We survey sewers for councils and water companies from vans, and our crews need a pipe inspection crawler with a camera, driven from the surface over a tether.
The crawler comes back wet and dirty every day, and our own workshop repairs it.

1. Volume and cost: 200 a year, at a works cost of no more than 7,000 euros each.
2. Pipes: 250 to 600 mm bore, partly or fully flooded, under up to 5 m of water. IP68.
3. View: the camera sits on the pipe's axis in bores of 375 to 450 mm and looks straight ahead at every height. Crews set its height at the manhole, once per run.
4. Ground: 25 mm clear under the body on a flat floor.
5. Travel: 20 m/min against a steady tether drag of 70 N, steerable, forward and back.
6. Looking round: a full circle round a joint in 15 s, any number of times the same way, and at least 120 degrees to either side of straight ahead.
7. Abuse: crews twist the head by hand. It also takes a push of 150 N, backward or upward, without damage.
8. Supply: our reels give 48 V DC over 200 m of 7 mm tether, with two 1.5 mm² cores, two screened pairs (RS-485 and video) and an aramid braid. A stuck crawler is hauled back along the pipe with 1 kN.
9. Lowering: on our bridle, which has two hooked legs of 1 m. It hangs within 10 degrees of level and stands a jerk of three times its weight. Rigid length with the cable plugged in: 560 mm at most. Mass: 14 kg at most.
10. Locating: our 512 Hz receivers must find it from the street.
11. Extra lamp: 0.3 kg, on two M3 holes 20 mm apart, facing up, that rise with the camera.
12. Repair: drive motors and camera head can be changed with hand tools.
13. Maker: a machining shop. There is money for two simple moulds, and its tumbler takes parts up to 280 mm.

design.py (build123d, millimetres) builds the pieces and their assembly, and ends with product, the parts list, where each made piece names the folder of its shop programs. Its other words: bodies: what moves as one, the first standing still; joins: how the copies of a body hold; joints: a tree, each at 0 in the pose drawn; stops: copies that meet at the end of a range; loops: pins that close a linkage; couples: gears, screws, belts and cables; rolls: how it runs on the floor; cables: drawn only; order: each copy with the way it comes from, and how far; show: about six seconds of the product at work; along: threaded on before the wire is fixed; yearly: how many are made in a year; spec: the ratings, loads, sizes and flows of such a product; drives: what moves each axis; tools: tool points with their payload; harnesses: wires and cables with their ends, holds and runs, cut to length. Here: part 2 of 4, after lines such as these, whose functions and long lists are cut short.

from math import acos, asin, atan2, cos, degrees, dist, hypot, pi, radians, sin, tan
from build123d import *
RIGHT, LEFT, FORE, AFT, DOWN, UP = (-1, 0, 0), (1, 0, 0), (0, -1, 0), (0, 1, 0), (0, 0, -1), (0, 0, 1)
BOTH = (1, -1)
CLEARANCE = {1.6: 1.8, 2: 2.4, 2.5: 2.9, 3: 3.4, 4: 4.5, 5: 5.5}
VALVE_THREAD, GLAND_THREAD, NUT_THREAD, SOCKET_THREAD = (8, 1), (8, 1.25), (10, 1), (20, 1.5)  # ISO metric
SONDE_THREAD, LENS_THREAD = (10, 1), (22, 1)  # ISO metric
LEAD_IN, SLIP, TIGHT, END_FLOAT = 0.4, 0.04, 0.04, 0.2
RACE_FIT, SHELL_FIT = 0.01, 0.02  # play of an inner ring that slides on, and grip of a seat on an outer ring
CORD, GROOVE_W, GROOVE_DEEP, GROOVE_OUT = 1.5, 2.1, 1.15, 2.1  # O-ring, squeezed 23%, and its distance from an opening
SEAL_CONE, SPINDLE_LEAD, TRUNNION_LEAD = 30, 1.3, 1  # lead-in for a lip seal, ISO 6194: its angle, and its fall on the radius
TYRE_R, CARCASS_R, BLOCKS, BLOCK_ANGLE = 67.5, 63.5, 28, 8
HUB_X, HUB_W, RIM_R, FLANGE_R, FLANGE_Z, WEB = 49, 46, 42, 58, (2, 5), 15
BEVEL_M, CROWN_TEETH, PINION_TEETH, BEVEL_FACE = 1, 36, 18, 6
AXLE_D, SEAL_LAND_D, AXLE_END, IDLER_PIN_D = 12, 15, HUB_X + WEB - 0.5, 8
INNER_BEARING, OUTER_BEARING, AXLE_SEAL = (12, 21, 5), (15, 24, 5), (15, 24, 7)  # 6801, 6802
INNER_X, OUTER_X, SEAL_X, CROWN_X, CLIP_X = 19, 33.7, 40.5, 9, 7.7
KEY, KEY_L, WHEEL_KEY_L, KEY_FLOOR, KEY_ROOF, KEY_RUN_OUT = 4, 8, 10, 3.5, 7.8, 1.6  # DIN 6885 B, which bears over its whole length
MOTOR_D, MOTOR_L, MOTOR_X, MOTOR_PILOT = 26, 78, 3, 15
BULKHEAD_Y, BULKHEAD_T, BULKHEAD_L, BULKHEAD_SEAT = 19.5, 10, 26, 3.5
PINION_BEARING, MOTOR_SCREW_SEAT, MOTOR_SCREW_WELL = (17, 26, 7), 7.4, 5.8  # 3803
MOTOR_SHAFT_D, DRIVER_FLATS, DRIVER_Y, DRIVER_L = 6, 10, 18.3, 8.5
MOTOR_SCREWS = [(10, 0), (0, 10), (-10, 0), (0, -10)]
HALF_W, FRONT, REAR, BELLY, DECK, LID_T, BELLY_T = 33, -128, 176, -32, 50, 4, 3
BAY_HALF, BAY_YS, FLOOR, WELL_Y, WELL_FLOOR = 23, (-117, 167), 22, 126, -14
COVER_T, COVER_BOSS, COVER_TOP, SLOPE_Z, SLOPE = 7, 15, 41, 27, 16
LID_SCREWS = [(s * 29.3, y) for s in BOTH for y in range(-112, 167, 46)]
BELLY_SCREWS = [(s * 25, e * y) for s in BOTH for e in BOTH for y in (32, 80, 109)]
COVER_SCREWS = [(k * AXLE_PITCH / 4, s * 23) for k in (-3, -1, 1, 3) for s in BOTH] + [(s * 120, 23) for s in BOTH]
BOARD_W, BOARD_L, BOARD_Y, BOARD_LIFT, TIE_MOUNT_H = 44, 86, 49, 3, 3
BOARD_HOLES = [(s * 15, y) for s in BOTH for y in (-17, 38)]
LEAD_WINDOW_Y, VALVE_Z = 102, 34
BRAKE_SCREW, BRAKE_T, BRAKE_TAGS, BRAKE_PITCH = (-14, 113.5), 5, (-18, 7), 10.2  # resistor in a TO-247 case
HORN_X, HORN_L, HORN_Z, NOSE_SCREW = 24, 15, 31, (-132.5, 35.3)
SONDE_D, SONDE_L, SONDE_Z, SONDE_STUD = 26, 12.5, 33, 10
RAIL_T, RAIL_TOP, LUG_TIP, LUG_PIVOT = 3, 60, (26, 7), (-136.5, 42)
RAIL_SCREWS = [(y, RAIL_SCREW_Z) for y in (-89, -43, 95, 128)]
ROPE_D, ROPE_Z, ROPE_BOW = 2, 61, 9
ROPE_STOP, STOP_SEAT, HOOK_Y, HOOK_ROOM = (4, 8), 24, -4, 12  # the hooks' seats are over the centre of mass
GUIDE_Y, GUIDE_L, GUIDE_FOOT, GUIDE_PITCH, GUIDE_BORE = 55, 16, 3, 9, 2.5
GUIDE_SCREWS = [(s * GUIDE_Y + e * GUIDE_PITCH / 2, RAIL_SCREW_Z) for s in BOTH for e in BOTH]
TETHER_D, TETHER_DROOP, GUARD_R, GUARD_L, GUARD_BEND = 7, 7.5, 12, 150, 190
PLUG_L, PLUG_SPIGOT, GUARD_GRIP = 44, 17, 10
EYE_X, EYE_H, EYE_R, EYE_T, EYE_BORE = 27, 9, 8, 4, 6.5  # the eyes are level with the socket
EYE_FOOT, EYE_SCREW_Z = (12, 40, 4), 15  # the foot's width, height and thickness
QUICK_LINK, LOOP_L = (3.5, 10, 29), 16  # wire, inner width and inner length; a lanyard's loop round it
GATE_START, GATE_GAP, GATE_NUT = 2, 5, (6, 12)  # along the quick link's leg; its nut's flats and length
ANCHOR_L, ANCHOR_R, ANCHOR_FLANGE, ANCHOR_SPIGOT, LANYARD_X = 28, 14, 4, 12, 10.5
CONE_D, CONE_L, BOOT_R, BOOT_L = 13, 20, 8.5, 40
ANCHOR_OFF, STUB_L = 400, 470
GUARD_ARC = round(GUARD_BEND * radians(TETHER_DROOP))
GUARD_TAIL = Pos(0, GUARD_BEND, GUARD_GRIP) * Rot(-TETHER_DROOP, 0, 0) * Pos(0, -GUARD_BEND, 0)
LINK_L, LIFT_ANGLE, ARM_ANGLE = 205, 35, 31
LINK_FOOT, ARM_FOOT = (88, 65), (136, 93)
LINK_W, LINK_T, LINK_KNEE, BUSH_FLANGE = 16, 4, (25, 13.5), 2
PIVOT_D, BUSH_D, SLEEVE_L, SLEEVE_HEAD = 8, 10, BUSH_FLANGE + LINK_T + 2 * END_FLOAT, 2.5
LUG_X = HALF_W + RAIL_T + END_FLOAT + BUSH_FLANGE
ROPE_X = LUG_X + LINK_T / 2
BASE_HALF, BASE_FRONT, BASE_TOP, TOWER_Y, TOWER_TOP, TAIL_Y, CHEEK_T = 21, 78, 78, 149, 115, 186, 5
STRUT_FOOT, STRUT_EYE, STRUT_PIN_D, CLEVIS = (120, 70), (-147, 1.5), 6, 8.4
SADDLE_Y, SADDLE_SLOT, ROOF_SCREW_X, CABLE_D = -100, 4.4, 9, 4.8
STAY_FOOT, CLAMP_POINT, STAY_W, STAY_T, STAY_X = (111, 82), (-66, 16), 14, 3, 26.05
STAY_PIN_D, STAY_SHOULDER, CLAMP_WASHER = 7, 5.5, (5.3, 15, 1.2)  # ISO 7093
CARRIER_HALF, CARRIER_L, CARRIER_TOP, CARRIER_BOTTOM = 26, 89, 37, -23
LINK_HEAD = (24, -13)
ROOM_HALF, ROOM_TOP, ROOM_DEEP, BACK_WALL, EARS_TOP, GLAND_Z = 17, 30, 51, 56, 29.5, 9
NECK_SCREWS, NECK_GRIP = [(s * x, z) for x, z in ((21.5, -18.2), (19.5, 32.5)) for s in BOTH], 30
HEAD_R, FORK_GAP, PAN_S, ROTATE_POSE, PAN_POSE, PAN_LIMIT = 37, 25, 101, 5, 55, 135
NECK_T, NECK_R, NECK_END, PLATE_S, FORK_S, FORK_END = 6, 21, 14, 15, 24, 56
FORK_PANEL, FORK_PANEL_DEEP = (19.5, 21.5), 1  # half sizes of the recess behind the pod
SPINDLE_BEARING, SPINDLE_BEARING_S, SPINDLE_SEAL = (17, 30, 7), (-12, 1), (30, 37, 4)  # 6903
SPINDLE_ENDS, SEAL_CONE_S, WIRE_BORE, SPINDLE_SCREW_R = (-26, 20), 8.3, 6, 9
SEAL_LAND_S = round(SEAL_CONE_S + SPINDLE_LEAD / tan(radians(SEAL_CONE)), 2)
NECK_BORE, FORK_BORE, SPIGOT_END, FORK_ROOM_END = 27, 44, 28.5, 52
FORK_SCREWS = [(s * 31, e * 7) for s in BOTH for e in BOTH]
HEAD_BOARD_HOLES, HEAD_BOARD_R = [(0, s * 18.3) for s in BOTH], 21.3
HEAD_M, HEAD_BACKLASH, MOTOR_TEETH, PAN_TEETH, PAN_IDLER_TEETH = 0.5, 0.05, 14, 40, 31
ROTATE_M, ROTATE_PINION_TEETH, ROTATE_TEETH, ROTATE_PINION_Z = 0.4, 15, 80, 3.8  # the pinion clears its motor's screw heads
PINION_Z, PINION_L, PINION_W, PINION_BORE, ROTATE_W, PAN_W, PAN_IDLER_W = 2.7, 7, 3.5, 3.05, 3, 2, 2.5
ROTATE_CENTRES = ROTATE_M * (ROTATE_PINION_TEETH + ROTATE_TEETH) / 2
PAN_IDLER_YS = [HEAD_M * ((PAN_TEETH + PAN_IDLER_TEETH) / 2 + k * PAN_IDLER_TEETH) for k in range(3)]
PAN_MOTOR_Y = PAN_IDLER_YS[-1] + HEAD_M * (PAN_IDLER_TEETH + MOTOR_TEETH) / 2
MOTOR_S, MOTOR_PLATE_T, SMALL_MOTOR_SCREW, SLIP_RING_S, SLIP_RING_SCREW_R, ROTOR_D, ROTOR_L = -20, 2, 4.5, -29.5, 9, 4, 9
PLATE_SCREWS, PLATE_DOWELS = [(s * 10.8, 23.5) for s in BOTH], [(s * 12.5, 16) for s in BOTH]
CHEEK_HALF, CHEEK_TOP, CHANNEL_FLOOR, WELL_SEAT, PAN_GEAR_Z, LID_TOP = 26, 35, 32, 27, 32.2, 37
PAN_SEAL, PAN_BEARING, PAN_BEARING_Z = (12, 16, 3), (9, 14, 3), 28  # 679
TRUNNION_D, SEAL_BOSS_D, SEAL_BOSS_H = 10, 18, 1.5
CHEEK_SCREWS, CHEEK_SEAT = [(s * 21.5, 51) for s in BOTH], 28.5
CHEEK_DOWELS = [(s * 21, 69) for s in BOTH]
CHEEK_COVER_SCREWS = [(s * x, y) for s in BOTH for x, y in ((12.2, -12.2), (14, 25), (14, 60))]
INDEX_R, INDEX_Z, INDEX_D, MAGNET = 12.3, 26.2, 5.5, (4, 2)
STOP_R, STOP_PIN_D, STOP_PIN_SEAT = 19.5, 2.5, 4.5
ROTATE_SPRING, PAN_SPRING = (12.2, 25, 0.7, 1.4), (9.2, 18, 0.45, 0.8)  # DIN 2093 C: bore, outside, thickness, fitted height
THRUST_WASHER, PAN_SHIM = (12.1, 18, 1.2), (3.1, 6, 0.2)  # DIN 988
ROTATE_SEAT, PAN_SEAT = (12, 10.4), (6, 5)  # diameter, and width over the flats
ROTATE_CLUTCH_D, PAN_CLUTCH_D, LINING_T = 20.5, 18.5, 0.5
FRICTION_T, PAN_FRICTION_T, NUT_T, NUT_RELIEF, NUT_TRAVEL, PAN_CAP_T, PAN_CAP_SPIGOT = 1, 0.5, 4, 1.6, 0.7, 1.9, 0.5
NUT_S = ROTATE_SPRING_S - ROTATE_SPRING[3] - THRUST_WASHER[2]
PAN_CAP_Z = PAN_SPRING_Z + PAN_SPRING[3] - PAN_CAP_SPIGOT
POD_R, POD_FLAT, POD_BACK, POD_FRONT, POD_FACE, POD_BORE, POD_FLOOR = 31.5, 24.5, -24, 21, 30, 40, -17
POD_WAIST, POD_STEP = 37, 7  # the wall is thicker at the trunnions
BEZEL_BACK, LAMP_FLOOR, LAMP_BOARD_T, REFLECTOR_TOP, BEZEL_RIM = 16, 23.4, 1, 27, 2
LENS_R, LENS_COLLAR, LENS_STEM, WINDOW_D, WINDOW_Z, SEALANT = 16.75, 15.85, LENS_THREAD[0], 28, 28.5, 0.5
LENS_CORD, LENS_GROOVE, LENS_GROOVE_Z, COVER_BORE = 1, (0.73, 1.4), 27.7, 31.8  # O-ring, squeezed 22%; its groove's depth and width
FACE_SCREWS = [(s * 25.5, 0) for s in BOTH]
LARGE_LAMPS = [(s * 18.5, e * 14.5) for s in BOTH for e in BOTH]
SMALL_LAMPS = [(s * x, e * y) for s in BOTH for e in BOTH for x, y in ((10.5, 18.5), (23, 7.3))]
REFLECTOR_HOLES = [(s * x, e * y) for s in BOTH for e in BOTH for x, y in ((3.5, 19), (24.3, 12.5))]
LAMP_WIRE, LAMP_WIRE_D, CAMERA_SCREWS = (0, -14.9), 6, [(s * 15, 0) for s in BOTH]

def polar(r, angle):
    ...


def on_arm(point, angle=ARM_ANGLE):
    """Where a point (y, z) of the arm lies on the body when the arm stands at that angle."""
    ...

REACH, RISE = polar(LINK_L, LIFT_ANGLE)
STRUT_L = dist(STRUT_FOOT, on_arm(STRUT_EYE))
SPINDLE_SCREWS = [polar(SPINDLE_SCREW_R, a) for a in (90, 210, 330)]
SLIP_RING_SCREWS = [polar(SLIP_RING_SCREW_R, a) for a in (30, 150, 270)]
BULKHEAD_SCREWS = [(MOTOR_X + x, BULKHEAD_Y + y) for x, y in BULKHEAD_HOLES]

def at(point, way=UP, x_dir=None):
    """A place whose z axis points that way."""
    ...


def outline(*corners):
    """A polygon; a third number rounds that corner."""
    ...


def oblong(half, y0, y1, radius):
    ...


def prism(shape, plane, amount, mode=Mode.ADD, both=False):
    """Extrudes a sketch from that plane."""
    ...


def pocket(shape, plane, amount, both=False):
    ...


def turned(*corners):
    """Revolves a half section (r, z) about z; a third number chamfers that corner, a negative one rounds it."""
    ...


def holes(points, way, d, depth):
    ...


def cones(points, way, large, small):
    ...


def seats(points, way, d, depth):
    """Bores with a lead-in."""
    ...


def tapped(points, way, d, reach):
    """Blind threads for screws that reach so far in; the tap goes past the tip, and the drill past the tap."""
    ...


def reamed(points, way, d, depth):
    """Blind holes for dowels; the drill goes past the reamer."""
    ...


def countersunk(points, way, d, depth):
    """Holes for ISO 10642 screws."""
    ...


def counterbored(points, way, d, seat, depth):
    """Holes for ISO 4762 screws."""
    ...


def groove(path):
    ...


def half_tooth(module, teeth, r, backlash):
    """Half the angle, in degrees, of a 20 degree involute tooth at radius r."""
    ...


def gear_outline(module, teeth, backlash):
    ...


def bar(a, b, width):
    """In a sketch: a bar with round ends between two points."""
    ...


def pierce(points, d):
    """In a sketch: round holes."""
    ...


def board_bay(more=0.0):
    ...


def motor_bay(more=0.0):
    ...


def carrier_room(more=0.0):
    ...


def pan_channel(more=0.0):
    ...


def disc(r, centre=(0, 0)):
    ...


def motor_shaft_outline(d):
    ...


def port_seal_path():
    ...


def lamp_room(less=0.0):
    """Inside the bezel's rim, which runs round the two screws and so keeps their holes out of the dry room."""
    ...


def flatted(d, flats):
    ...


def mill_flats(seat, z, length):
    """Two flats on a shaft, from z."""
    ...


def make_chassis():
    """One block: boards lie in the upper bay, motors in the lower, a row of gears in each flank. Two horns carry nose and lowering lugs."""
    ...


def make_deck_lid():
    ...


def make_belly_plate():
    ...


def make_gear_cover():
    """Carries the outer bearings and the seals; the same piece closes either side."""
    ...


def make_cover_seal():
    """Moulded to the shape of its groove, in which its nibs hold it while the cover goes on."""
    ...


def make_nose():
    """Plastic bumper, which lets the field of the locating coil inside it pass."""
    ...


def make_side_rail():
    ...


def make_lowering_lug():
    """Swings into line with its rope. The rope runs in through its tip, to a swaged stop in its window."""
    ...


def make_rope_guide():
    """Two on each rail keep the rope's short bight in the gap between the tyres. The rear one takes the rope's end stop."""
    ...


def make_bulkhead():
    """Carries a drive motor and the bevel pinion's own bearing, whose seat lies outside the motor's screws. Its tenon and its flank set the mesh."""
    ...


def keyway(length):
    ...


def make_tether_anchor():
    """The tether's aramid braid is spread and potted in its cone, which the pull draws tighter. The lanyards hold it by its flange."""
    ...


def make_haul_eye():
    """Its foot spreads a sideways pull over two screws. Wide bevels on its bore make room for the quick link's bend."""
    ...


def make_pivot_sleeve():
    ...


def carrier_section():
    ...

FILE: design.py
def make_neck():
    """Closes the carrier and holds the spindle's bearings and seal."""
    (rear, front), seat, width = SPINDLE_BEARING_S, SPINDLE_BEARING[1] - SHELL_FIT, SPINDLE_BEARING[2]
    with BuildPart() as part:
        prism(carrier_section(), Plane.XY, NECK_T)
        chamfer(part.edges().group_by(Axis.Z)[-1], 1.5)
        prism(disc(NECK_R), Plane.XY, NECK_END)
        prism(carrier_room(-0.05), Plane.XY, rear)
        chamfer(part.edges().group_by(Axis.Z)[0], 0.5)
        seats([(0, 0, NECK_END)], DOWN, SPINDLE_SEAL[1], SPINDLE_SEAL[2])
        seats([(0, 0, NECK_END - SPINDLE_SEAL[2])], DOWN, seat, NECK_END - SPINDLE_SEAL[2] - front)
        seats([(0, 0, rear)], UP, seat, width + END_FLOAT / 2)
        holes([(0, 0, rear)], UP, NECK_BORE, front - rear)
        holes([(x, y, 0) for x, y in NECK_SCREWS], UP, 3, NECK_T)
        holes([(0, ROTATE_CENTRES, rear)], UP, 6, 3.5)  # room for the pinion's hub
        tapped([(x, y, rear) for x, y in PLATE_SCREWS], UP, 3, 7.5)
        reamed([(x, y, rear) for x, y in PLATE_DOWELS], UP, 2.98, 5)
    return part.part


def make_spindle():
    """The seal's land is hardened and ground, and a cone leads the lips onto it; the flats drive the clutch's washers."""
    (tail, face), (rear, front) = SPINDLE_ENDS, SPINDLE_BEARING_S
    seat, shoulder, land = (SPINDLE_BEARING[0] - RACE_FIT) / 2, front + SPINDLE_BEARING[2], SPINDLE_SEAL[0] / 2
    thread, clutch, start = NUT_THREAD[0] / 2, ROTATE_SEAT[0] / 2, NUT_S + NUT_TRAVEL
    relief = start - NUT_RELIEF
    step = rear + END_FLOAT  # inside the rear bearing, so that the clutch springs clamp both inner rings
    with BuildPart() as part:
        turned((WIRE_BORE / 2, tail), (thread, tail, 0.5), (thread, relief), (thread - 0.7, relief), (thread - 0.7, start), (clutch, start), (clutch, step),
               (seat, step, LEAD_IN), (seat, shoulder), (10.2, shoulder), (10.2, SEAL_CONE_S), (land - SPINDLE_LEAD, SEAL_CONE_S), (land, SEAL_LAND_S, -1),
               (land, face, LEAD_IN), (WIRE_BORE / 2, face))
        mill_flats(ROTATE_SEAT, start, step - start)
        tapped([(x, y, face) for x, y in SPINDLE_SCREWS], DOWN, 3, 5)
    return part.part


def make_bearing_spacer():
    length = SPINDLE_BEARING_S[1] - SPINDLE_BEARING_S[0] - SPINDLE_BEARING[2]
    with BuildPart() as part:
        turned((8.6, 0), (10.2, 0), (10.2, length), (8.6, length))
    return part.part


def keyed_washer(seat, outside, thick):
    with BuildPart() as part:
        prism(disc(outside / 2), Plane.XY, thick)
        pocket(flatted(seat[0] + 0.2, seat[1] + 0.2), Plane.XY, thick)
    return part.part


def make_friction_washer():
    return keyed_washer(ROTATE_SEAT, ROTATE_CLUTCH_D, FRICTION_T)


def make_pan_friction_washer():
    return keyed_washer(PAN_SEAT, PAN_CLUTCH_D, PAN_FRICTION_T)


def make_rotate_lining():
    return make_ring(ROTATE_SEAT[0] + 0.2, ROTATE_CLUTCH_D, LINING_T)


def make_pan_lining():
    return make_ring(PAN_SEAT[0] + 0.2, PAN_CLUTCH_D, LINING_T)


def make_shoulder_lining():
    """Between the pan wheel and its trunnion's shoulder."""
    return make_ring(PAN_SEAT[0] + 0.2, PAN_BEARING[0] + 1, LINING_T)


def make_pan_clutch_cap():
    spigot = PAN_SPRING[0] / 2 - 0.1
    with BuildPart() as part:
        turned((0, 0), (spigot, 0), (spigot, PAN_CAP_SPIGOT), (6, PAN_CAP_SPIGOT), (6, PAN_CAP_T), (0, PAN_CAP_T))
        countersunk([(0, 0, PAN_CAP_T)], DOWN, 3, PAN_CAP_T)
    return part.part


def make_motor_plate():
    """Carries rotate motor and slip ring. Its two feet are dowelled to the neck, which sets the mesh."""
    sole, web = SPINDLE_BEARING_S[0], MOTOR_S + MOTOR_PLATE_T
    with BuildPart() as part:
        prism(carrier_room(-0.7), Plane.XY.offset(SLIP_RING_S), sole - SLIP_RING_S)
        with BuildSketch(Plane.XY.offset(web)):  # room for the gears
            Circle(ROOM_HALF)
            Rectangle(13, 2 * ROOM_TOP)
            add(oblong(ROOM_HALF, -ROOM_HALF, 11, 0.5))
        extrude(amount=sole - web, mode=Mode.SUBTRACT)
        holes([(0, 0, web)], DOWN, ROTATE_SPRING[1] + 1.5, web - SPINDLE_ENDS[0] + 0.5)
        pocket(oblong(7, 9.5, 2 * ROOM_TOP, 1.6), Plane.XY.offset(MOTOR_S), SLIP_RING_S - MOTOR_S)
        with BuildSketch(Plane.XY.offset(SLIP_RING_S)):
            motor_screws = [(s * SMALL_MOTOR_SCREW, ROTATE_CENTRES) for s in BOTH]
            for points, d in (([(0, 0)], 8), ([(0, ROTATE_CENTRES)], 4.03), (motor_screws, CLEARANCE[1.6]), (PLATE_SCREWS, CLEARANCE[3]), (SLIP_RING_SCREWS, 2)):
                with Locations(*points):
                    Circle(d / 2)
        extrude(amount=sole - SLIP_RING_S, mode=Mode.SUBTRACT)
        reamed([(x, y, sole) for x, y in PLATE_DOWELS], DOWN, 3.03, 3.5)
    return part.part


def head_gear(module, teeth, width, bore):
    with BuildPart() as part:
        prism(gear_outline(module, teeth, HEAD_BACKLASH), Plane.XY, width)
        holes([(0, 0, 0)], UP, bore, width)
    return part.part


def make_rotate_wheel():
    return head_gear(ROTATE_M, ROTATE_TEETH, ROTATE_W, ROTATE_SEAT[0] + 0.03)


def make_pan_wheel():
    return head_gear(HEAD_M, PAN_TEETH, PAN_W, PAN_SEAT[0])


def make_pan_idler():
    return head_gear(HEAD_M, PAN_IDLER_TEETH, PAN_IDLER_W, 3.03)


def motor_pinion(module, teeth, hub_r):
    with BuildPart() as part:
        prism(gear_outline(module, teeth, HEAD_BACKLASH), Plane.XY.offset(PINION_L), -PINION_W)
        prism(disc(hub_r), Plane.XY, PINION_L - PINION_W)
        pocket(motor_shaft_outline(PINION_BORE), Plane.XY, PINION_L)
    return part.part


def make_head_pinion():
    """Drives the pan gears."""
    return motor_pinion(HEAD_M, MOTOR_TEETH, 2.6)


def make_rotate_pinion():
    return motor_pinion(ROTATE_M, ROTATE_PINION_TEETH, 2.4)


# Fork

def ring_groove(r, z, deep=GROOVE_DEEP, wide=GROOVE_W):
    """Corners of a groove for an O-ring in a spigot, from z upward."""
    return (r, z), (r - deep, z), (r - deep, z + wide), (r, z + wide)


def make_back_plate():
    spigot, pilot, face = (FORK_BORE - 0.06) / 2, (SPINDLE_SEAL[0] + SLIP) / 2, SPINDLE_ENDS[1]
    seal = [(pilot, face - 1.4), (pilot + GROOVE_DEEP, face - 1.4), (pilot + GROOVE_DEEP, face - 1.4 - GROOVE_W), (pilot, face - 1.4 - GROOVE_W)]
    with BuildPart() as part:
        turned((pilot, PLATE_S, LEAD_IN), (HEAD_R, PLATE_S, 2), (HEAD_R, FORK_S, 0.3), (spigot, FORK_S), *ring_groove(spigot, FORK_S + 1),
               (spigot, SPIGOT_END, LEAD_IN), (4, SPIGOT_END), (4, face), (pilot, face), *seal)
        counterbored([(x, y, SPIGOT_END) for x, y in SPINDLE_SCREWS], DOWN, 3, 3.5, SPIGOT_END - face)
        counterbored([(x, y, PLATE_S) for x, y in FORK_SCREWS], UP, 3, 3, FORK_S - PLATE_S)
        tapped([(x, y, SPIGOT_END) for x, y in HEAD_BOARD_HOLES], DOWN, 2, 3.7)
    return part.part


def make_fork_base():
    with BuildPart() as part:
        turned((FORK_BORE / 2, FORK_S, 0.6), (HEAD_R, FORK_S, 0.3), (HEAD_R, FORK_END, 0.6), (0, FORK_END), (0, FORK_ROOM_END), (FORK_BORE / 2, FORK_ROOM_END))
        for s in BOTH:
            y, inward = s * FORK_GAP, (0, -s, 0)
            pocket(outline((-HEAD_R, y), (HEAD_R, y), (HEAD_R, 2 * y), (-HEAD_R, 2 * y)), Plane.XY, FORK_END)
            holes([(0, y, PAN_S - PAN_MOTOR_Y)], inward, 16.5, FORK_GAP)
            tapped([(x, y, PAN_S - back) for x, back in CHEEK_SCREWS], inward, 3, 6.5)
            reamed([(x, y, PAN_S - back) for x, back in CHEEK_DOWELS], inward, 2.98, 5)
        tapped([(x, y, FORK_S) for x, y in FORK_SCREWS], UP, 3, 6)
        pocket(oblong(FORK_PANEL[0], -FORK_PANEL[1], FORK_PANEL[1], 5.5), Plane.XY.offset(FORK_END), -FORK_PANEL_DEEP)
    return part.part


def cheek_outline(half, nose, end):
    with BuildSketch() as sketch:
        Circle(nose)
        add(outline((-nose, 0), (nose, 0), (half, 40), (half, end, 2), (-half, end, 2), (-half, 40)))
    return sketch.sketch


def make_fork_cheek():
    """Its channel holds the pan gears above the pod, and the wires and the index switch below it."""
    end = PAN_S - FORK_S
    with BuildPart() as part:
        with BuildSketch(Plane.XY.offset(FORK_GAP)):
            Circle(CHEEK_HALF)
            Rectangle(2 * CHEEK_HALF, end, align=(Align.CENTER, Align.MIN))
        extrude(amount=CHEEK_TOP - FORK_GAP)
        chamfer(part.edges().group_by(Axis.Z)[-1].sort_by(Axis.Y)[:-1], 5.5)
        top, under = Plane.XY.offset(CHEEK_TOP), Plane.XY.offset(FORK_GAP)
        pocket(pan_channel(), top, CHANNEL_FLOOR - CHEEK_TOP)
        pocket(groove(pan_channel(GROOVE_OUT)), top, -GROOVE_DEEP)
        pocket(groove(port_seal_path()), under, GROOVE_DEEP)
        with BuildSketch(under):  # the stop pin's track
            SlotArc(Edge.make_circle(STOP_R, start_angle=90 - PAN_LIMIT, end_angle=90 + PAN_LIMIT), STOP_PIN_D + 0.6)
        extrude(amount=GROOVE_DEEP, mode=Mode.SUBTRACT)
        prism(disc(SEAL_BOSS_D / 2), under, -SEAL_BOSS_H)  # sets the seal off from the bearing by the trunnion's cone
        seats([(0, 0, FORK_GAP - SEAL_BOSS_H)], UP, PAN_SEAL[1], PAN_SEAL[2])
        holes([(0, 0, FORK_GAP)], UP, PAN_BEARING[1] - RACE_FIT, PAN_BEARING_Z + PAN_BEARING[2] - FORK_GAP)
        holes([(0, 0, FORK_GAP)], UP, PAN_BEARING[1] - 1.5, CHEEK_TOP)
        holes([(0, PAN_MOTOR_Y, WELL_SEAT)], UP, 13.5, CHEEK_TOP)
        holes([(0, PAN_MOTOR_Y, FORK_GAP)], UP, 4.1, CHEEK_TOP)
        holes([(s * SMALL_MOTOR_SCREW, PAN_MOTOR_Y, FORK_GAP) for s in BOTH], UP, CLEARANCE[1.6], CHEEK_TOP)
        holes([(0, INDEX_R, INDEX_Z)], UP, INDEX_D, CHEEK_TOP)
        reamed([(0, y, CHANNEL_FLOOR) for y in PAN_IDLER_YS], DOWN, 2.98, 3.3)
        reamed([(x, y, FORK_GAP) for x, y in CHEEK_DOWELS], UP, 3.03, 3.5)
        counterbored([(x, y, CHEEK_TOP) for x, y in CHEEK_SCREWS], DOWN, 3, CHEEK_TOP - CHEEK_SEAT, CHEEK_TOP)
        tapped([(x, y, CHEEK_TOP) for x, y in CHEEK_COVER_SCREWS], DOWN, 2, 4)
    return part.part


def make_cheek_cover():
    with BuildPart() as part:
        prism(cheek_outline(17.5, 20, PAN_S - FORK_S - 2), Plane.XY.offset(CHEEK_TOP), LID_TOP - CHEEK_TOP)
        prism(disc(14), Plane.XY.offset(LID_TOP), 2)
        prism(disc(5, (0, PAN_MOTOR_Y)), Plane.XY.offset(LID_TOP), 2)
        chamfer(part.edges().group_by(Axis.Z)[-1], 0.8)
        holes([(0, 0, CHEEK_TOP)], UP, PAN_SPRING[1] + 1.5, 2.8)  # room for the clutch
        holes([(0, PAN_MOTOR_Y, CHEEK_TOP)], UP, 7, 1)
        countersunk([(x, y, LID_TOP) for x, y in CHEEK_COVER_SCREWS], DOWN, 2, LID_TOP - CHEEK_TOP)
    return part.part


# Pod

def pod_flats():
    for y in (POD_FLAT, -POD_FLAT):
        pocket(outline((-POD_R, y), (POD_R, y), (POD_R, 2 * y), (-POD_R, 2 * y)), Plane.XY, POD_FACE, both=True)


def make_pod():
    valve = VALVE_THREAD[0] / 2
    with BuildPart() as part:
        turned((valve, POD_BACK), (POD_R, POD_BACK, -14), (POD_R, POD_FRONT), (POD_BORE / 2, POD_FRONT, 0.6), (POD_BORE / 2, POD_STEP),
               (POD_WAIST / 2, POD_STEP, 0.6), (POD_WAIST / 2, POD_FLOOR), (valve, POD_FLOOR))
        pod_flats()
        for s in BOTH:
            holes([(0, s * POD_FLAT, 0)], (0, -s, 0), TRUNNION_D, POD_FLAT)
            holes([(0, s * POD_FLAT, 0)], (0, -s, 0), SEAL_BOSS_D + 0.8, SEAL_BOSS_H)
        reamed([(0, POD_FLAT, -STOP_R)], FORE, STOP_PIN_D - 0.02, STOP_PIN_SEAT)
        holes([(0, -POD_FLAT, -INDEX_R)], AFT, MAGNET[0] + 0.1, MAGNET[1])
        tapped([(x, y, POD_FRONT) for x, y in FACE_SCREWS], DOWN, 2.5, 6)
    return part.part


def trunnion(bore, seat, shoulder, end):
    """Pressed into the pod up to its collar, on which the seal runs; a cone leads the lips onto it."""
    shank, collar, root, foot = (TRUNNION_D + TIGHT) / 2, PAN_SEAL[0] / 2, POD_WAIST / 2, POD_FLAT - SEAL_BOSS_H
    cone = (collar, shoulder - TRUNNION_LEAD / tan(radians(SEAL_CONE)), -0.5), (collar - TRUNNION_LEAD, shoulder)
    with BuildPart() as part:
        turned((bore / 2, root), (shank, root, LEAD_IN), (shank, foot), (collar, foot), *cone, (seat, shoulder), *end)
    return part.part


def make_drive_trunnion():
    r, seat = (PAN_SEAT[0] - SLIP) / 2, (PAN_BEARING[0] - RACE_FIT) / 2
    step, top = PAN_GEAR_Z - LINING_T, PAN_CAP_Z - PAN_SHIM[2]
    with BuildPart() as part:
        add(trunnion(0, seat, PAN_BEARING_Z, [(seat, step, 0.3), (r, step), (r, top), (0, top)]))
        mill_flats(PAN_SEAT, top, -2 * PAN_FRICTION_T)
        tapped([(0, 0, top)], DOWN, 3, 5.9)
    return part.part


def make_wire_trunnion():
    """Its bearing is a light press fit, so that the pod stays on the lower cheek while the upper is off."""
    top, seat = PAN_BEARING_Z + PAN_BEARING[2], (PAN_BEARING[0] + RACE_FIT / 2) / 2
    return trunnion(WIRE_BORE, seat, PAN_BEARING_Z - END_FLOAT / 2, [(seat, top, 0.3), (WIRE_BORE / 2, top, 1)])


def make_bezel():
    spigot = (POD_BORE - 0.06) / 2
    with BuildPart() as part:
        turned((LENS_STEM / 2, BEZEL_BACK), (spigot, BEZEL_BACK, LEAD_IN), *ring_groove(spigot, BEZEL_BACK + 1.5), (spigot, POD_FRONT), (POD_R, POD_FRONT),
               (POD_R, POD_FACE, 0.8), (LENS_STEM / 2, POD_FACE))
        pod_flats()
        pocket(lamp_room(), Plane.XY.offset(LAMP_FLOOR), POD_FACE)
        counterbored([(x, y, POD_FACE) for x, y in FACE_SCREWS], DOWN, 2.5, POD_FACE - REFLECTOR_TOP, POD_FACE - POD_FRONT)
        holes([(*LAMP_WIRE, BEZEL_BACK)], UP, LAMP_WIRE_D, POD_FACE)
        tapped([(x, y, BEZEL_BACK) for x, y in CAMERA_SCREWS], UP, 2, 4)
    return part.part


def make_reflector():
    """One cup for each lamp."""
    thick = REFLECTOR_TOP - LAMP_FLOOR - LAMP_BOARD_T
    with BuildPart() as part:
        prism(lamp_room(0.15), Plane.XY, thick)
        holes([(0, 0, 0)], UP, 32.4, thick)
        holes([(x, y, 0) for x, y in REFLECTOR_HOLES], UP, 2, thick)
        for lamps, small, large in ((LARGE_LAMPS, 6, 8.5), (SMALL_LAMPS, 4.5, 5.8)):
            holes([(x, y, 0) for x, y in lamps], UP, small, thick)
            cones([(x, y, thick) for x, y in lamps], DOWN, large, small - 0.4)
    return part.part


def make_lamp_cover():
    """Held by the lens ring's lip. Its bore closes on that ring's O-ring, and sealant fills the open gap to the bezel. The pod's gas doesn't reach it."""
    thick = POD_FACE - REFLECTOR_TOP
    with BuildPart() as part:
        prism(lamp_room(SEALANT), Plane.XY, thick)
        seats([(0, 0, thick)], DOWN, COVER_BORE, thick)
    return part.part


def make_lens_ring():
    """Screws into the bezel and clamps the lamp cover; holds the window, and keeps the lamps' light out of the lens."""
    stem, seat, foot, top = LENS_STEM / 2, WINDOW_D / 2 + 0.15, BEZEL_BACK + 2, POD_FACE + 1
    with BuildPart() as part:
        turned((9, foot), (stem, foot, 0.6), (stem, REFLECTOR_TOP), (LENS_COLLAR, REFLECTOR_TOP), *ring_groove(LENS_COLLAR, LENS_GROOVE_Z, *LENS_GROOVE),
               (LENS_COLLAR, POD_FACE), (LENS_R, POD_FACE), (LENS_R, top, 0.4), (seat, top), (seat, WINDOW_Z), (9, WINDOW_Z))
    return part.part


# Bare boards

def body_board():
    with BuildPart() as part:
        prism(oblong(BOARD_W / 2, -BOARD_L / 2, BOARD_L / 2, 2), Plane.XY, 1.6)
        holes([(x, y, 0) for x, y in BOARD_HOLES], UP, 3.2, 1.6)
    return part.part


def make_power_board():
    return body_board()


def make_control_board():
    return body_board()


def make_head_board():
    with BuildPart() as part:
        with BuildSketch():
            Circle(HEAD_BOARD_R)
            pierce([(0, 0)], WIRE_BORE)
            pierce(HEAD_BOARD_HOLES, 2.2)
        extrude(amount=1)
    return part.part


def make_lamp_board():
    with BuildPart() as part:
        with BuildSketch():
            add(lamp_room(0.3))
            pierce([(0, 0)], LENS_STEM + 0.6)
        extrude(amount=LAMP_BOARD_T)
    return part.part


# Bought parts, modelled simply

CAP_HEAD = {1.6: (3, 1.5), 2: (3.8, 1.5), 2.5: (4.5, 2), 3: (5.5, 2.5), 5: (8.5, 4)}
BUTTON_HEAD = {2.5: (4.7, 1.4), 3: (5.7, 1.65), 4: (7.6, 2.2)}
SMALL_KEY = {2: 1.3, 2.5: 1.5, 3: 2, 4: 2.5, 5: 3}


def hexagon(flats):
    return outline(*[polar(flats / 2 / cos(pi / 6), a) for a in range(0, 360, 60)])


def make_screw(name):
    standard, size = name.split(" M")
    d, length = map(float, size.split("x"))
    shank = (0, -length), (d / 2, -length, 0.1 * d)
    with BuildPart() as part:
        if standard == "ISO4762":
            (wide, key), top = CAP_HEAD[d], d
            turned(*shank, (d / 2, 0), (wide / 2, 0), (wide / 2, top, 0.1 * d), (0, top))
        elif standard == "ISO7380":
            (wide, top), key = BUTTON_HEAD[d], SMALL_KEY[d]
            turned(*shank, (d / 2, 0), (wide / 2, 0), (wide / 2, 0.15 * top), (0.4 * wide, 0.65 * top), (0.22 * wide, top), (0, top))
        else:
            top, key = 0, SMALL_KEY[d]
            turned(*shank, (d / 2, -0.62 * d), (1.12 * d, 0), (0, 0))
        pocket(hexagon(key), Plane.XY.offset(top), -0.44 * d)
    return part.part


def make_ring(bore, outside, width, inner_edge=(), outer_edge=()):
    with BuildPart() as part:
        turned((bore / 2, 0, *inner_edge), (outside / 2, 0, *outer_edge), (outside / 2, width, *outer_edge), (bore / 2, width, *inner_edge))
    return part.part


def make_bearing(bore, outside, width, edge=0.3):
    """Inner and outer ring."""
    split = bore + 0.32 * (outside - bore)
    return make_ring(bore, split, width, inner_edge=[edge]), make_ring(split + 0.1, outside, width, outer_edge=[edge])


def make_dowel(d, length):
    with BuildPart() as part:
        turned((0, 0), (d / 2, 0, d / 10), (d / 2, length, d / 10), (0, length))
    return part.part


def make_lip_seal(shaft, outside, width):
    r = shaft / 2
    with BuildPart() as part:
        turned((r + 0.6, 0), (outside / 2, 0), (outside / 2, width), (r + 0.6, width), (r, 0.65 * width), (r, 0.45 * width))
    return part.part


def make_v_ring():
    """It grips the gear cover's boss, and its lip presses on the flinger."""
    bore, lip = 13.5, HUB_X - HALF_W - COVER_T + 0.6
    with BuildPart() as part:
        turned((bore, 0), (16, 0), (18, 5.5), (15.6, 6), (18.4, lip - 0.5), (18.2, lip), (17.2, lip), (14, 6.2), (bore, 6.2))
    return part.part


def make_disc_spring(bore, outside, thick, high):
    """At its fitted height; it stands on its rim."""
    inner, outer = bore / 2, outside / 2
    with BuildPart() as part:
        turned((inner, high - thick), (outer - 0.4, 0), (outer, 0), (outer, thick), (inner + 0.4, high), (inner, high))
    return part.part


def make_o_ring(bore, cord=CORD):
    with BuildPart() as part:
        Torus((bore + cord) / 2, cord / 2)
    return part.part


def make_face_seal(path):
    """An O-ring as it lies in its groove, whose mouth is z = 0."""
    line = path.face().outer_wire().moved(Pos(0, 0, CORD / 2 - GROOVE_DEEP))
    with BuildPart() as part:
        with BuildSketch(Plane(line @ 0, x_dir=UP, z_dir=line % 0)):
            Circle(CORD / 2)
        sweep(path=line)
    return part.part


def make_key(length=KEY_L):
    with BuildPart() as part:
        with BuildSketch(Plane.YZ.offset(KEY_FLOOR)):
            Rectangle(KEY, length)
        extrude(amount=KEY)
    return part.part


def make_e_clip(bore, outside, thick):
    mouth = 0.42 * bore
    with BuildPart() as part:
        add(make_ring(bore, outside, thick))
        pocket(outline((0, -mouth), (outside, -mouth), (outside, mouth), (0, mouth)), Plane.XY, thick)
    return part.part


def bevel_gear(teeth, mate, hub):
    """A straight bevel gear whose cone has its apex at the origin and opens toward +z; hub: the corners behind the teeth."""
    angle, cone = atan2(teeth, mate), BEVEL_M * hypot(teeth, mate) / 2
    virtual, toe = teeth / cos(angle), 1 - BEVEL_FACE / cone
    on_cone = lambda rise, f=1.0: (f * (cone * sin(angle) + rise * cos(angle)), f * (cone * cos(angle) - rise * sin(angle)))
    pitch_r = BEVEL_M * virtual / 2
    flank = [polar(pitch_r + k * BEVEL_M, half_tooth(BEVEL_M, virtual, pitch_r + k * BEVEL_M, 0.1)) for k in (-1.6, -0.6, 0, 0.5, 1)]
    section = flank + [(r, -w) for r, w in flank[::-1]]
    ends = [Wire.make_polygon([(on_cone(r - pitch_r, f)[0], f * w, on_cone(r - pitch_r, f)[1]) for r, w in section]) for f in (toe, 1)]
    front, heel = on_cone(-1.25 * BEVEL_M, toe), on_cone(-1.25 * BEVEL_M)
    with BuildPart() as part:
        turned((0, front[1]), front, heel, on_cone(-3 * BEVEL_M), (hub[0][0], on_cone(-3 * BEVEL_M)[1]), *hub, (0, hub[-1][1]))
        with PolarLocations(0, teeth):
            add(Solid.make_loft(ends, ruled=True))
    return part.part


def make_bevel_wheel():
    back, front = INNER_X - MOTOR_X, CROWN_X - MOTOR_X
    with BuildPart() as part:
        add(bevel_gear(CROWN_TEETH, PINION_TEETH, [(12, back - 2), (8.6, back - 2), (8.6, back - 0.5), (7.4, back - 0.5), (7.4, back)]))
        prism(disc(10), Plane.XY.offset(front), 3)
        holes([(0, 0, 0)], UP, AXLE_D + SLIP / 2, back)
        keyway(back)
    return part.part


def make_bevel_pinion():
    """Its hub is pressed into its bearing up to the collar; the driver on the motor's shaft floats in its hexagon socket and gives only torque."""
    bore, _, width = PINION_BEARING
    with BuildPart() as part:
        add(bevel_gear(PINION_TEETH, CROWN_TEETH, [((bore + RACE_FIT) / 2, BULKHEAD_Y + width)]))
        prism(disc(bore / 2 + 0.9), Plane.XY.offset(BULKHEAD_Y), -0.8)
        holes([(0, 0, 0)], UP, MOTOR_SHAFT_D + 0.5, BULKHEAD_Y)
        pocket(hexagon(DRIVER_FLATS), Plane.XY.offset(DRIVER_Y - 0.3), 2 * DRIVER_L)
    return part.part


def make_drive_motor():
    """Case and output shaft; the shaft points along -z from the face."""
    r = MOTOR_D / 2
    with BuildPart() as case:
        turned((3.02, -2), (MOTOR_PILOT / 2 - 0.02, -2), (MOTOR_PILOT / 2 - 0.02, 0), (r, 0), (r, 35), (r - 0.5, 35.5), (r, 36), (r, MOTOR_L, 1), (0, MOTOR_L), (0, 8), (3.02, 8))
        holes([(x, y, 0) for x, y in MOTOR_SCREWS], UP, 2.5, 5)
    with BuildPart() as shaft:
        prism(disc(MOTOR_SHAFT_D / 2), Plane.XY.offset(8), -10.5)
        prism(motor_shaft_outline(MOTOR_SHAFT_D), Plane.XY, -13.5)
    return case.part, shaft.part


def make_head_motor():
    """Case, with encoder and socket, and output shaft; the shaft points along +z from the face."""
    with BuildPart() as case:
        prism(oblong(6, -5, 5, 1), Plane.XY, -9)
        prism(oblong(6, -5, 5, 3.5), Plane.XY, -24)
        prism(oblong(6, -5, 5, 0.5), Plane.XY.offset(-24), -6)
        prism(disc(2), Plane.XY, 0.7)
        pocket(oblong(3.6, -28.5, -25.5, 0.1), Plane.YZ.offset(6), -2.6)  # JST SH 6
        holes([(0, 0, 0.7)], DOWN, 3.04, 5.7)
        holes([(s * SMALL_MOTOR_SCREW, 0, 0) for s in BOTH], DOWN, 1.6, 3)
    with BuildPart() as shaft:
        prism(disc(1.5), Plane.XY.offset(-5), 5 + PINION_Z)
        prism(motor_shaft_outline(3), Plane.XY, 10)
    return case.part, shaft.part


def make_slip_ring():
    """Stator and rotor."""
    with BuildPart() as stator:
        turned((3, 0), (12, 0), (12, -2), (6.25, -2), (6.25, -15), (0, -15), (0, -6), (3, -6))
        holes([(x, y, 0) for x, y in SLIP_RING_SCREWS], DOWN, 2.4, 2)
    with BuildPart() as rotor:
        turned((0, -6), (2.97, -6), (2.97, 0), (ROTOR_D / 2, 0), (ROTOR_D / 2, ROTOR_L), (0, ROTOR_L))
    return stator.part, rotor.part


def make_rotor_sleeve():
    """Drives the slip ring softly. Its slit lets the head's gas into the carrier, so that one valve and one gauge serve both."""
    with BuildPart() as part:
        with BuildSketch():
            Circle(WIRE_BORE / 2 + 0.1)
            pierce([(0, 0)], ROTOR_D - 0.1)
            Rectangle(1.2, WIRE_BORE, align=(Align.CENTER, Align.MIN), mode=Mode.SUBTRACT)
        extrude(amount=SLIP_RING_S + ROTOR_L - SPINDLE_ENDS[0])
    return part.part

def make_gas_spring():
    """Rod and cylinder, each along z from its eye."""
    parts = []
    for body in ([(0, 4), (3, 4), (3, STRUT_L - 65), (0, STRUT_L - 65)], [(0, 4), (3, 4), (3, 11), (7.5, 11, 1.5), (7.5, 88, 1.5), (3.03, 88), (3.03, 40), (0, 40)]):
        with BuildPart() as part:
            turned(*body)
            prism(disc(6), Plane.YZ, 4, both=True)
            holes([(4, 0, 0)], RIGHT, STRUT_PIN_D + 0.1, 8)
        parts.append(part.part)
    return parts


def make_arm_bush():
    with BuildPart() as part:
        turned((PIVOT_D / 2 + 0.03, -6.5), (BUSH_D / 2 + 0.04, -6.5, 0.3), (BUSH_D / 2 + 0.04, 0), (7.5, 0), (7.5, 1), (PIVOT_D / 2 + 0.03, 1))
    return part.part


def make_shoulder_screw():
    r = (STAY_SHOULDER - SLIP) / 2
    with BuildPart() as part:
        turned((0, -5), (2, -5, 0.4), (2, 0), (r, 0), (r, 3.2), (4.25, 3.2), (4.25, 5.6, 0.6), (0, 5.6))
        pocket(hexagon(2.5), Plane.XY.offset(5.6), -1.8)
    return part.part


def make_gland():
    r, bore = GLAND_THREAD[0] / 2, CABLE_D / 2 + 0.1
    with BuildPart() as part:
        turned((bore, -5), (r, -5, 0.5), (r, 0), (5, 0), (5, 13, 1.5), (bore, 13))
        for z, high in ((0, 3), (5, 6)):
            prism(hexagon(11), Plane.XY.offset(z), high)
        holes([(0, 0, 0)], UP, 2 * bore, 13)
    return part.part


def make_fill_valve():
    with BuildPart() as part:
        turned((0, -6), (VALVE_THREAD[0] / 2, -6, 0.5), (VALVE_THREAD[0] / 2, 0), (6, 0), (6, 2.5, 0.6), (0, 2.5))
        pocket(hexagon(4), Plane.XY.offset(2.5), -2)
    return part.part


def make_tether_socket():
    r = SOCKET_THREAD[0] / 2
    with BuildPart() as part:
        turned((0, -10), (r, -10, 1), (r, 4), (11, 4), (11, 16, 0.6), (0, 16))
        prism(hexagon(24), Plane.XY, 4)
    return part.part


def make_tether_plug():
    shoulder, spigot = PLUG_L - GUARD_GRIP, PLUG_SPIGOT / 2
    with BuildPart() as part:
        turned((11, 6), (15, 6, 1), (15, 26, 1), (GUARD_R, 26), (GUARD_R, shoulder), (spigot, shoulder), (spigot, PLUG_L, 1), (0, PLUG_L), (0, 16), (11, 16))
        holes([(*polar(15.4, a), 6) for a in range(0, 360, 20)], UP, 2.4, 20)
    return part.part


def cable_taper(r, length):
    bore = TETHER_D / 2 + 0.1
    with BuildPart() as part:
        turned((bore, 0), (r, 0), (r, 0.45 * length, -60), (0.55 * r, length, -0.6), (bore, length))
    return part.part


def make_anchor_boot():
    with BuildPart() as part:
        add(cable_taper(BOOT_R, BOOT_L))
        holes([(0, 0, 0)], UP, ANCHOR_SPIGOT - 0.5, GUARD_GRIP)
    return part.part


def make_bend_guard():
    """On the plug's tail, as it sags."""
    with BuildPart() as part:
        add(make_ring(TETHER_D + 0.2, 2 * GUARD_R, GUARD_GRIP))
        revolve(part.faces().sort_by(Axis.Z)[-1], Axis((0, GUARD_BEND, GUARD_GRIP), RIGHT), TETHER_DROOP)
        add(GUARD_TAIL * cable_taper(GUARD_R, GUARD_L - GUARD_GRIP - GUARD_ARC))
        holes([(0, 0, 0)], UP, PLUG_SPIGOT - 0.5, GUARD_GRIP)
    return part.part


def make_quick_link():
    """Link and gate nut, along z from the middle of the wire at one end; the gate is on +x."""
    wire, wide, long = QUICK_LINK
    leg = (wide + wire) / 2
    with BuildSketch(Plane.XZ) as oval:
        bar((0, leg), (0, long + wire - leg), 2 * leg)
    line = oval.sketch.face().outer_wire()
    with BuildPart() as link:
        with BuildSketch(Plane(line @ 0, x_dir=AFT, z_dir=line % 0)):
            Circle(wire / 2)
        sweep(path=line)
        holes([(leg, 0, leg + GATE_START)], UP, 2 * wire, GATE_GAP)
    with BuildPart() as nut:
        prism(hexagon(GATE_NUT[0]), Plane(at((leg, 0, leg))), GATE_NUT[1])
        holes([(leg, 0, leg)], UP, wire, GATE_NUT[1])
    return link.part, nut.part


def make_brake_resistor():
    """Its screw is on z. The chassis takes its heat, through thermal paste; its two tags are bent up."""
    y, top = BRAKE_TAGS
    with BuildPart() as part:
        prism(oblong(7.9, -15.4, 5.3, 0.5), Plane.XY, BRAKE_T)
        holes([(0, 0, 0)], UP, 3.6, BRAKE_T)
        for s in BOTH:
            prism(outline((-15, 2.2), (-15, 3), (y + 0.4, 3, 0.6), (y + 0.4, top), (y - 0.4, top), (y - 0.4, 2.2, 1.4)), Plane.YZ.offset(s * BRAKE_PITCH / 2), 0.75, both=True)
    return part.part


def make_anchor_potting():
    with BuildPart() as part:
        turned((TETHER_D / 2, 0), (CONE_D / 2, 0), (TETHER_D / 2 + 0.1, CONE_L), (TETHER_D / 2, CONE_L))
    return part.part


def make_ferrule():
    with BuildPart() as part:
        with BuildSketch():
            SlotCenterToCenter(ROPE_D, ROPE_STOP[0])
            SlotCenterToCenter(ROPE_D, ROPE_D, mode=Mode.SUBTRACT)
        extrude(amount=ROPE_STOP[1])
    return part.part


def make_sonde_coil():
    """Wound round z, which lies along the pipe. Its leads leave through the potted stud."""
    stud = SONDE_THREAD[0] / 2
    with BuildPart() as part:
        turned((0, -SONDE_STUD), (stud, -SONDE_STUD, 0.6), (stud, 0), (SONDE_D / 2, 0), (SONDE_D / 2, SONDE_L, 0.6), (0, SONDE_L))
        mill_flats((SONDE_D, 24), SONDE_L, -5)
    return part.part


def make_camera_module():
    """Its flange is z = 0; the lens, in the barrel of its focus drive, looks along +z."""
    with BuildPart() as part:
        prism(oblong(17.5, -5, 5, 3), Plane.XY, -2)
        prism(oblong(11, -11, 11, 2), Plane.XY, -10)
        turned((0, 0), (8, 0), (8, 11, 0.5), (5, 11), (4, 10), (0, 10))
        holes([(x, y, 0) for x, y in CAMERA_SCREWS], DOWN, 2.4, 2)
        pocket(oblong(2.6, -6.5, -3.5, 0.1), Plane.XY.offset(-10), 2.6)  # JST SH 4
    return part.part


def make_tie_mount():
    with BuildPart() as part:
        prism(oblong(5, -5, 5, 1), Plane.XY, 1)
        prism(oblong(2, -3, 3, 0.5), Plane.XY, TIE_MOUNT_H)
        pocket(oblong(6, -1.5, 1.5, 0.5), Plane.XY.offset(1), 1.2)
    return part.part


def make_window():
    with BuildPart() as part:
        prism(disc(WINDOW_D / 2), Plane.XY, 2)
    return part.part


def make_rim_sealant():
    with BuildPart() as part:
        with BuildSketch():
            add(lamp_room())
            add(lamp_room(SEALANT), mode=Mode.SUBTRACT)
        extrude(amount=POD_FACE - REFLECTOR_TOP)
    return part.part


def make_flat_nut():
    with BuildPart() as part:
        prism(hexagon(17), Plane.XY, NUT_T)
        holes([(0, 0, 0)], UP, NUT_THREAD[0], NUT_T)
    return part.part


SCREWS = {
    "Lid screw": "ISO7380 M3x10", "Belly screw": "ISO10642 M3x8", "Cover screw": "ISO10642 M3x12", "Nose screw": "ISO10642 M3x16",
    "Rail screw": "ISO7380 M3x8", "Board screw": "ISO7380 M3x8", "Motor screw": "ISO10642 M2.5x6", "Bulkhead screw": "ISO4762 M3x8",
    "Retainer screw": "ISO7380 M3x6", "Wheel screw": "ISO10642 M5x12", "Pivot screw": "ISO10642 M4x14", "Foot pivot screw": "ISO10642 M4x20",
    "Lug screw": "ISO10642 M4x20", "Base screw": "ISO7380 M4x10", "Lift cheek screw": "ISO7380 M4x12", "Roof screw": "ISO10642 M3x8",
    "Clamp screw": "ISO4762 M5x25", "Side plate screw": "ISO7380 M2.5x6", "Top cap screw": "ISO10642 M3x12", "Neck screw": "ISO4762 M3x35",
    "Motor plate screw": "ISO4762 M3x25", "Head motor screw": "ISO4762 M1.6x4", "Slip ring screw": "ISO4762 M2x5", "Spindle screw": "ISO4762 M3x10",
    "Fork screw": "ISO4762 M3x12", "Head board screw": "ISO4762 M2x5", "Cheek screw": "ISO4762 M3x10", "Cheek cover screw": "ISO10642 M2x6",
    "Pan clutch screw": "ISO10642 M3x8", "Face screw": "ISO4762 M2.5x12", "Camera screw": "ISO4762 M2x6", "Guide screw": "ISO7380 M3x12",
    "Resistor screw": "ISO7380 M3x8", "Eye screw": "ISO7380 M4x12",
}

BODY = Pos(0, 0, TYRE_R)
SIDES = [BODY, BODY * Rot(0, 0, 180)]
NOSE = BODY * at((0, FRONT, 0), FORE)
PLUG = BODY * at((0, REAR, 0), AFT)
GUARD = PLUG * Pos(0, 0, PLUG_L - GUARD_GRIP)
ANCHOR = BODY * Pos(0, REAR + EYE_H, 0) * Rot(-TETHER_DROOP, 0, 0) * at((0, ANCHOR_OFF, 0), AFT)
QUICK_LINKS = [BODY * Pos(s * EYE_X, REAR + EYE_H, 0) * Rot(-TETHER_DROOP, 0, 0) * Pos(0, (EYE_BORE - QUICK_LINK[0]) / 2 - SLIP, 0)
               * Rot(0, 0, s * degrees(atan2(EYE_X - LANYARD_X, ANCHOR_OFF))) * at((0, 0, 0), AFT, (s, 0, 0)) for s in BOTH]
LANYARDS = [link * Pos(0, 0, QUICK_LINK[2] + (QUICK_LINK[0] - ROPE_D) / 2) * Rot(0, 0, 90) for link in QUICK_LINKS]
BRAKE = BODY * Pos(*BRAKE_SCREW, FLOOR)
ARM = BODY * Pos(0, *ARM_FOOT) * Rot(-ARM_ANGLE, 0, 0)
CARRIER = BODY * Pos(0, LINK_FOOT[0] - REACH - LINK_HEAD[0], LINK_FOOT[1] + RISE - LINK_HEAD[1])
HEAD = CARRIER * at((0, 0, 0), FORE)
FORK = HEAD * Rot(0, 0, -ROTATE_POSE)
PAN = CARRIER * Rot(0, ROTATE_POSE, 0) * Pos(0, -PAN_S, 0)
CHEEKS = [PAN, PAN * Rot(0, 180, 0)]
POD = PAN * Rot(0, 0, PAN_POSE) * at((0, 0, 0), FORE)
MOTORS = [side * at((MOTOR_X, BULKHEAD_Y + BULKHEAD_T, 0), AFT, RIGHT) for side in SIDES]
SLIP_RING = HEAD * Pos(0, 0, SLIP_RING_S)
HEAD_MOTORS = [HEAD * Pos(0, ROTATE_CENTRES, MOTOR_S), PAN * Pos(0, PAN_MOTOR_Y, FORK_GAP)]
TIE_MOUNTS = [BODY * Pos(13, 116, FLOOR), *[BODY * at((BAY_HALF, y, 43), RIGHT, UP) for y in (45, 5)], BODY * at((0, 145, DECK), DOWN), POD * Pos(10, 0, POD_FLOOR),
              BODY * at((-BAY_HALF, 62, 43), LEFT, UP)]
STRUT_WAY = Vector(0, *on_arm(STRUT_EYE)) - Vector(0, *STRUT_FOOT)
STAY_WAY = Vector(0, *on_arm(CLAMP_POINT)) - Vector(0, *STAY_FOOT)


def on_axles(ys, x, x_dir=DOWN):
    """Places on the axles or idler pins at ys, left side first; keyways point down."""
    return [side * at((x, y, 0), LEFT, x_dir) for side in SIDES for y in ys]


def outward(frame, x, *points):
    """Places at points (y, z) on both flanks, left first, with z pointing out."""
    return [frame * at((s * x, *p), (s, 0, 0)) for s in BOTH for p in points]


def flanks(frame, x, thick, origin=(0, 0), x_dir=AFT):
    """Places for one flat piece on both flanks, its inner face at x."""
    way = 1 if x_dir[1] > 0 else -1
    return [frame * at((s * (x + thick / 2) - way * thick / 2, *origin), (way, 0, 0), x_dir) for s in BOTH]


def rope_lay(side):
    """The middles of a lowering rope's swaged stops, z along it: in the lug, behind the front guide, on both sides of the hook's seat, behind the rear guide."""
    x, half = side * ROPE_X, ROPE_STOP[1] / 2
    lug = at((x, LUG_PIVOT[0] + STOP_SEAT - half, LUG_PIVOT[1] + LUG_TIP[1]), AFT)
    rear, front = (at((x, s * GUIDE_Y + GUIDE_L / 2 + half, ROPE_Z), AFT) for s in BOTH)
    seat = [at((x, HOOK_Y - s * (HOOK_ROOM / 2 + half), ROPE_Z + ROPE_BOW), (0, *polar(1, 12 * s))) for s in BOTH]
    return [BODY * place for place in (lug, front, *seat, rear)]


ROPE_LAYS = [rope_lay(s) for s in BOTH]

if __name__ == "__main__":
    screw = {name: make_screw(size) for name, size in SCREWS.items()}
    inner_race, inner_shell = make_bearing(*INNER_BEARING)
    outer_race, outer_shell = make_bearing(*OUTER_BEARING)
    pinion_race, pinion_shell = make_bearing(*PINION_BEARING)
    spindle_race, spindle_shell = make_bearing(*SPINDLE_BEARING)
    pan_race, pan_shell = make_bearing(*PAN_BEARING, edge=0.1)
    drive_motor, drive_shaft = make_drive_motor()
    head_motor, head_shaft = make_head_motor()
    ring_stator, ring_rotor = make_slip_ring()
    strut_rod, strut_cylinder = make_gas_spring()
    quick_link, gate_nut = make_quick_link()

    def each(piece, places):
        return [place * piece for place in places]

    half_tooth_turn = Rot(0, 0, 180 / PINION_TEETH)
    head_shafts = [HEAD_MOTORS[0] * Rot(0, 0, 90), HEAD_MOTORS[1]]
    sleeves = outward(BODY, HALF_W + RAIL_T, LUG_PIVOT) + outward(CARRIER, CARRIER_HALF, LINK_HEAD) + outward(BODY, BASE_HALF + CHEEK_T, LINK_FOOT)
    sleeve_top = Pos(0, 0, SLEEVE_L + SLEEVE_HEAD)
    pinions = [head_shafts[0] * at((0, 0, ROTATE_PINION_Z + PINION_L), DOWN), head_shafts[1] * Pos(0, 0, PINION_Z)]
    stops = [place * Pos(0, 0, -ROPE_STOP[1] / 2) for lay in ROPE_LAYS for place in lay]

    assembly = Compound(children=[
        BODY * make_chassis(),  # Chassis-1
        BODY * Pos(0, 0, DECK) * make_deck_lid(),  # Deck lid-1
        BODY * Pos(0, 0, DECK) * make_face_seal(board_bay(GROOVE_OUT)),  # Lid seal-1
        *each(screw["Lid screw"], [BODY * Pos(x, y, DECK + LID_T) for x, y in LID_SCREWS]),  # Lid screw
        BODY * at((0, 0, BELLY), DOWN) * make_belly_plate(),  # Belly plate-1
        BODY * at((0, 0, BELLY), DOWN) * make_face_seal(motor_bay(GROOVE_OUT)),  # Belly seal-1
        *each(screw["Belly screw"], [BODY * at((x, y, BELLY - BELLY_T), DOWN) for x, y in BELLY_SCREWS]),  # Belly screw
        *each(make_gear_cover(), on_axles([0], HALF_W, AFT)),  # Gear cover
        *each(make_cover_seal(), on_axles([0], HALF_W, AFT)),  # Cover seal
        *each(screw["Cover screw"], outward(BODY, HALF_W + COVER_T, *COVER_SCREWS)),  # Cover screw
        NOSE * make_nose(),  # Nose-1
        NOSE * Pos(0, SONDE_Z, 0) * make_sonde_coil(),  # Sonde coil-1
        NOSE * Pos(0, SONDE_Z, CORD / 2 - GROOVE_DEEP) * make_o_ring(13),  # Nose seal-1
        *each(screw["Nose screw"], outward(BODY, HALF_W, NOSE_SCREW)),  # Nose screw
        *each(make_side_rail(), flanks(BODY, HALF_W, RAIL_T)),  # Side rail
        *each(screw["Rail screw"], outward(BODY, HALF_W + RAIL_T, *RAIL_SCREWS)),  # Rail screw
        *each(make_lowering_lug(), flanks(BODY, LUG_X, LINK_T, LUG_PIVOT)),  # Lowering lug
        *each(make_rope_guide(), [side * Pos(HALF_W + RAIL_T, s * GUIDE_Y, 0) for side in SIDES for s in BOTH]),  # Rope guide
        *each(screw["Guide screw"], outward(BODY, HALF_W + RAIL_T + GUIDE_FOOT, *GUIDE_SCREWS)),  # Guide screw
        *each(make_ring(ROPE_D, *ROPE_STOP), stops + [ANCHOR * Pos(s * LANYARD_X, 0, ANCHOR_FLANGE) for s in BOTH]),  # Rope stop
        *each(make_pivot_sleeve(), sleeves),  # Pivot sleeve
        *each(screw["Lug screw"], [p * sleeve_top for p in sleeves[:2]]),  # Lug screw
        *each(screw["Pivot screw"], [p * sleeve_top for p in sleeves[2:4]]),  # Pivot screw
        *each(screw["Foot pivot screw"], [p * sleeve_top for p in sleeves[4:]]),  # Foot pivot screw
        SIDES[0] * Pos(0, BOARD_Y, FLOOR + BOARD_LIFT) * make_power_board(),  # Power board-1
        SIDES[1] * Pos(0, BOARD_Y, FLOOR + BOARD_LIFT) * make_control_board(),  # Control board-1
        *each(make_ring(3.2, 6, BOARD_LIFT), [side * Pos(x, BOARD_Y + y, FLOOR) for side in SIDES for x, y in BOARD_HOLES]),  # Board spacer
        *each(screw["Board screw"], [side * Pos(x, BOARD_Y + y, FLOOR + BOARD_LIFT + 1.6) for side in SIDES for x, y in BOARD_HOLES]),  # Board screw
        *each(make_fill_valve(), [BODY * at((0, REAR, VALVE_Z), AFT), POD * at((0, 0, POD_BACK), DOWN)]),  # Fill valve
        BRAKE * make_brake_resistor(),  # Brake resistor-1
        BRAKE * Pos(0, 0, BRAKE_T) * screw["Resistor screw"],  # Resistor screw-1
        PLUG * make_tether_socket(),  # Tether socket-1
        PLUG * make_tether_plug(),  # Tether plug-1
        GUARD * make_bend_guard(),  # Bend guard-1
        ANCHOR * make_tether_anchor(),  # Tether anchor-1
        ANCHOR * make_anchor_potting(),  # Anchor potting-1
        ANCHOR * Pos(0, 0, ANCHOR_L - GUARD_GRIP) * make_anchor_boot(),  # Anchor boot-1
        *each(quick_link, QUICK_LINKS),  # Quick link
        *each(gate_nut, QUICK_LINKS),  # Quick link gate
        *each(make_ferrule(), [p * Pos(0, 0, LOOP_L) for p in LANYARDS]),  # Lanyard ferrule
        *each(make_haul_eye(), [BODY * at((s * EYE_X, REAR, 0), AFT) for s in BOTH]),  # Haul eye
        *each(screw["Eye screw"], [BODY * at((s * EYE_X, REAR + EYE_FOOT[2], e * EYE_SCREW_Z), AFT) for s in BOTH for e in BOTH]),  # Eye screw

        *each(drive_motor, MOTORS),  # Drive motor
        *each(drive_shaft, [m * half_tooth_turn for m in MOTORS]),  # Drive motor shaft
        *each(make_bulkhead(), [m * Pos(0, 0, -BULKHEAD_T) for m in MOTORS]),  # Bulkhead
        *each(screw["Motor screw"], [m * at((x, y, MOTOR_SCREW_SEAT - BULKHEAD_T), DOWN) for m in MOTORS for x, y in MOTOR_SCREWS]),  # Motor screw
        *each(screw["Bulkhead screw"], [side * Pos(x, y, FLOOR - BULKHEAD_SEAT) for side in SIDES for x, y in BULKHEAD_SCREWS]),  # Bulkhead screw
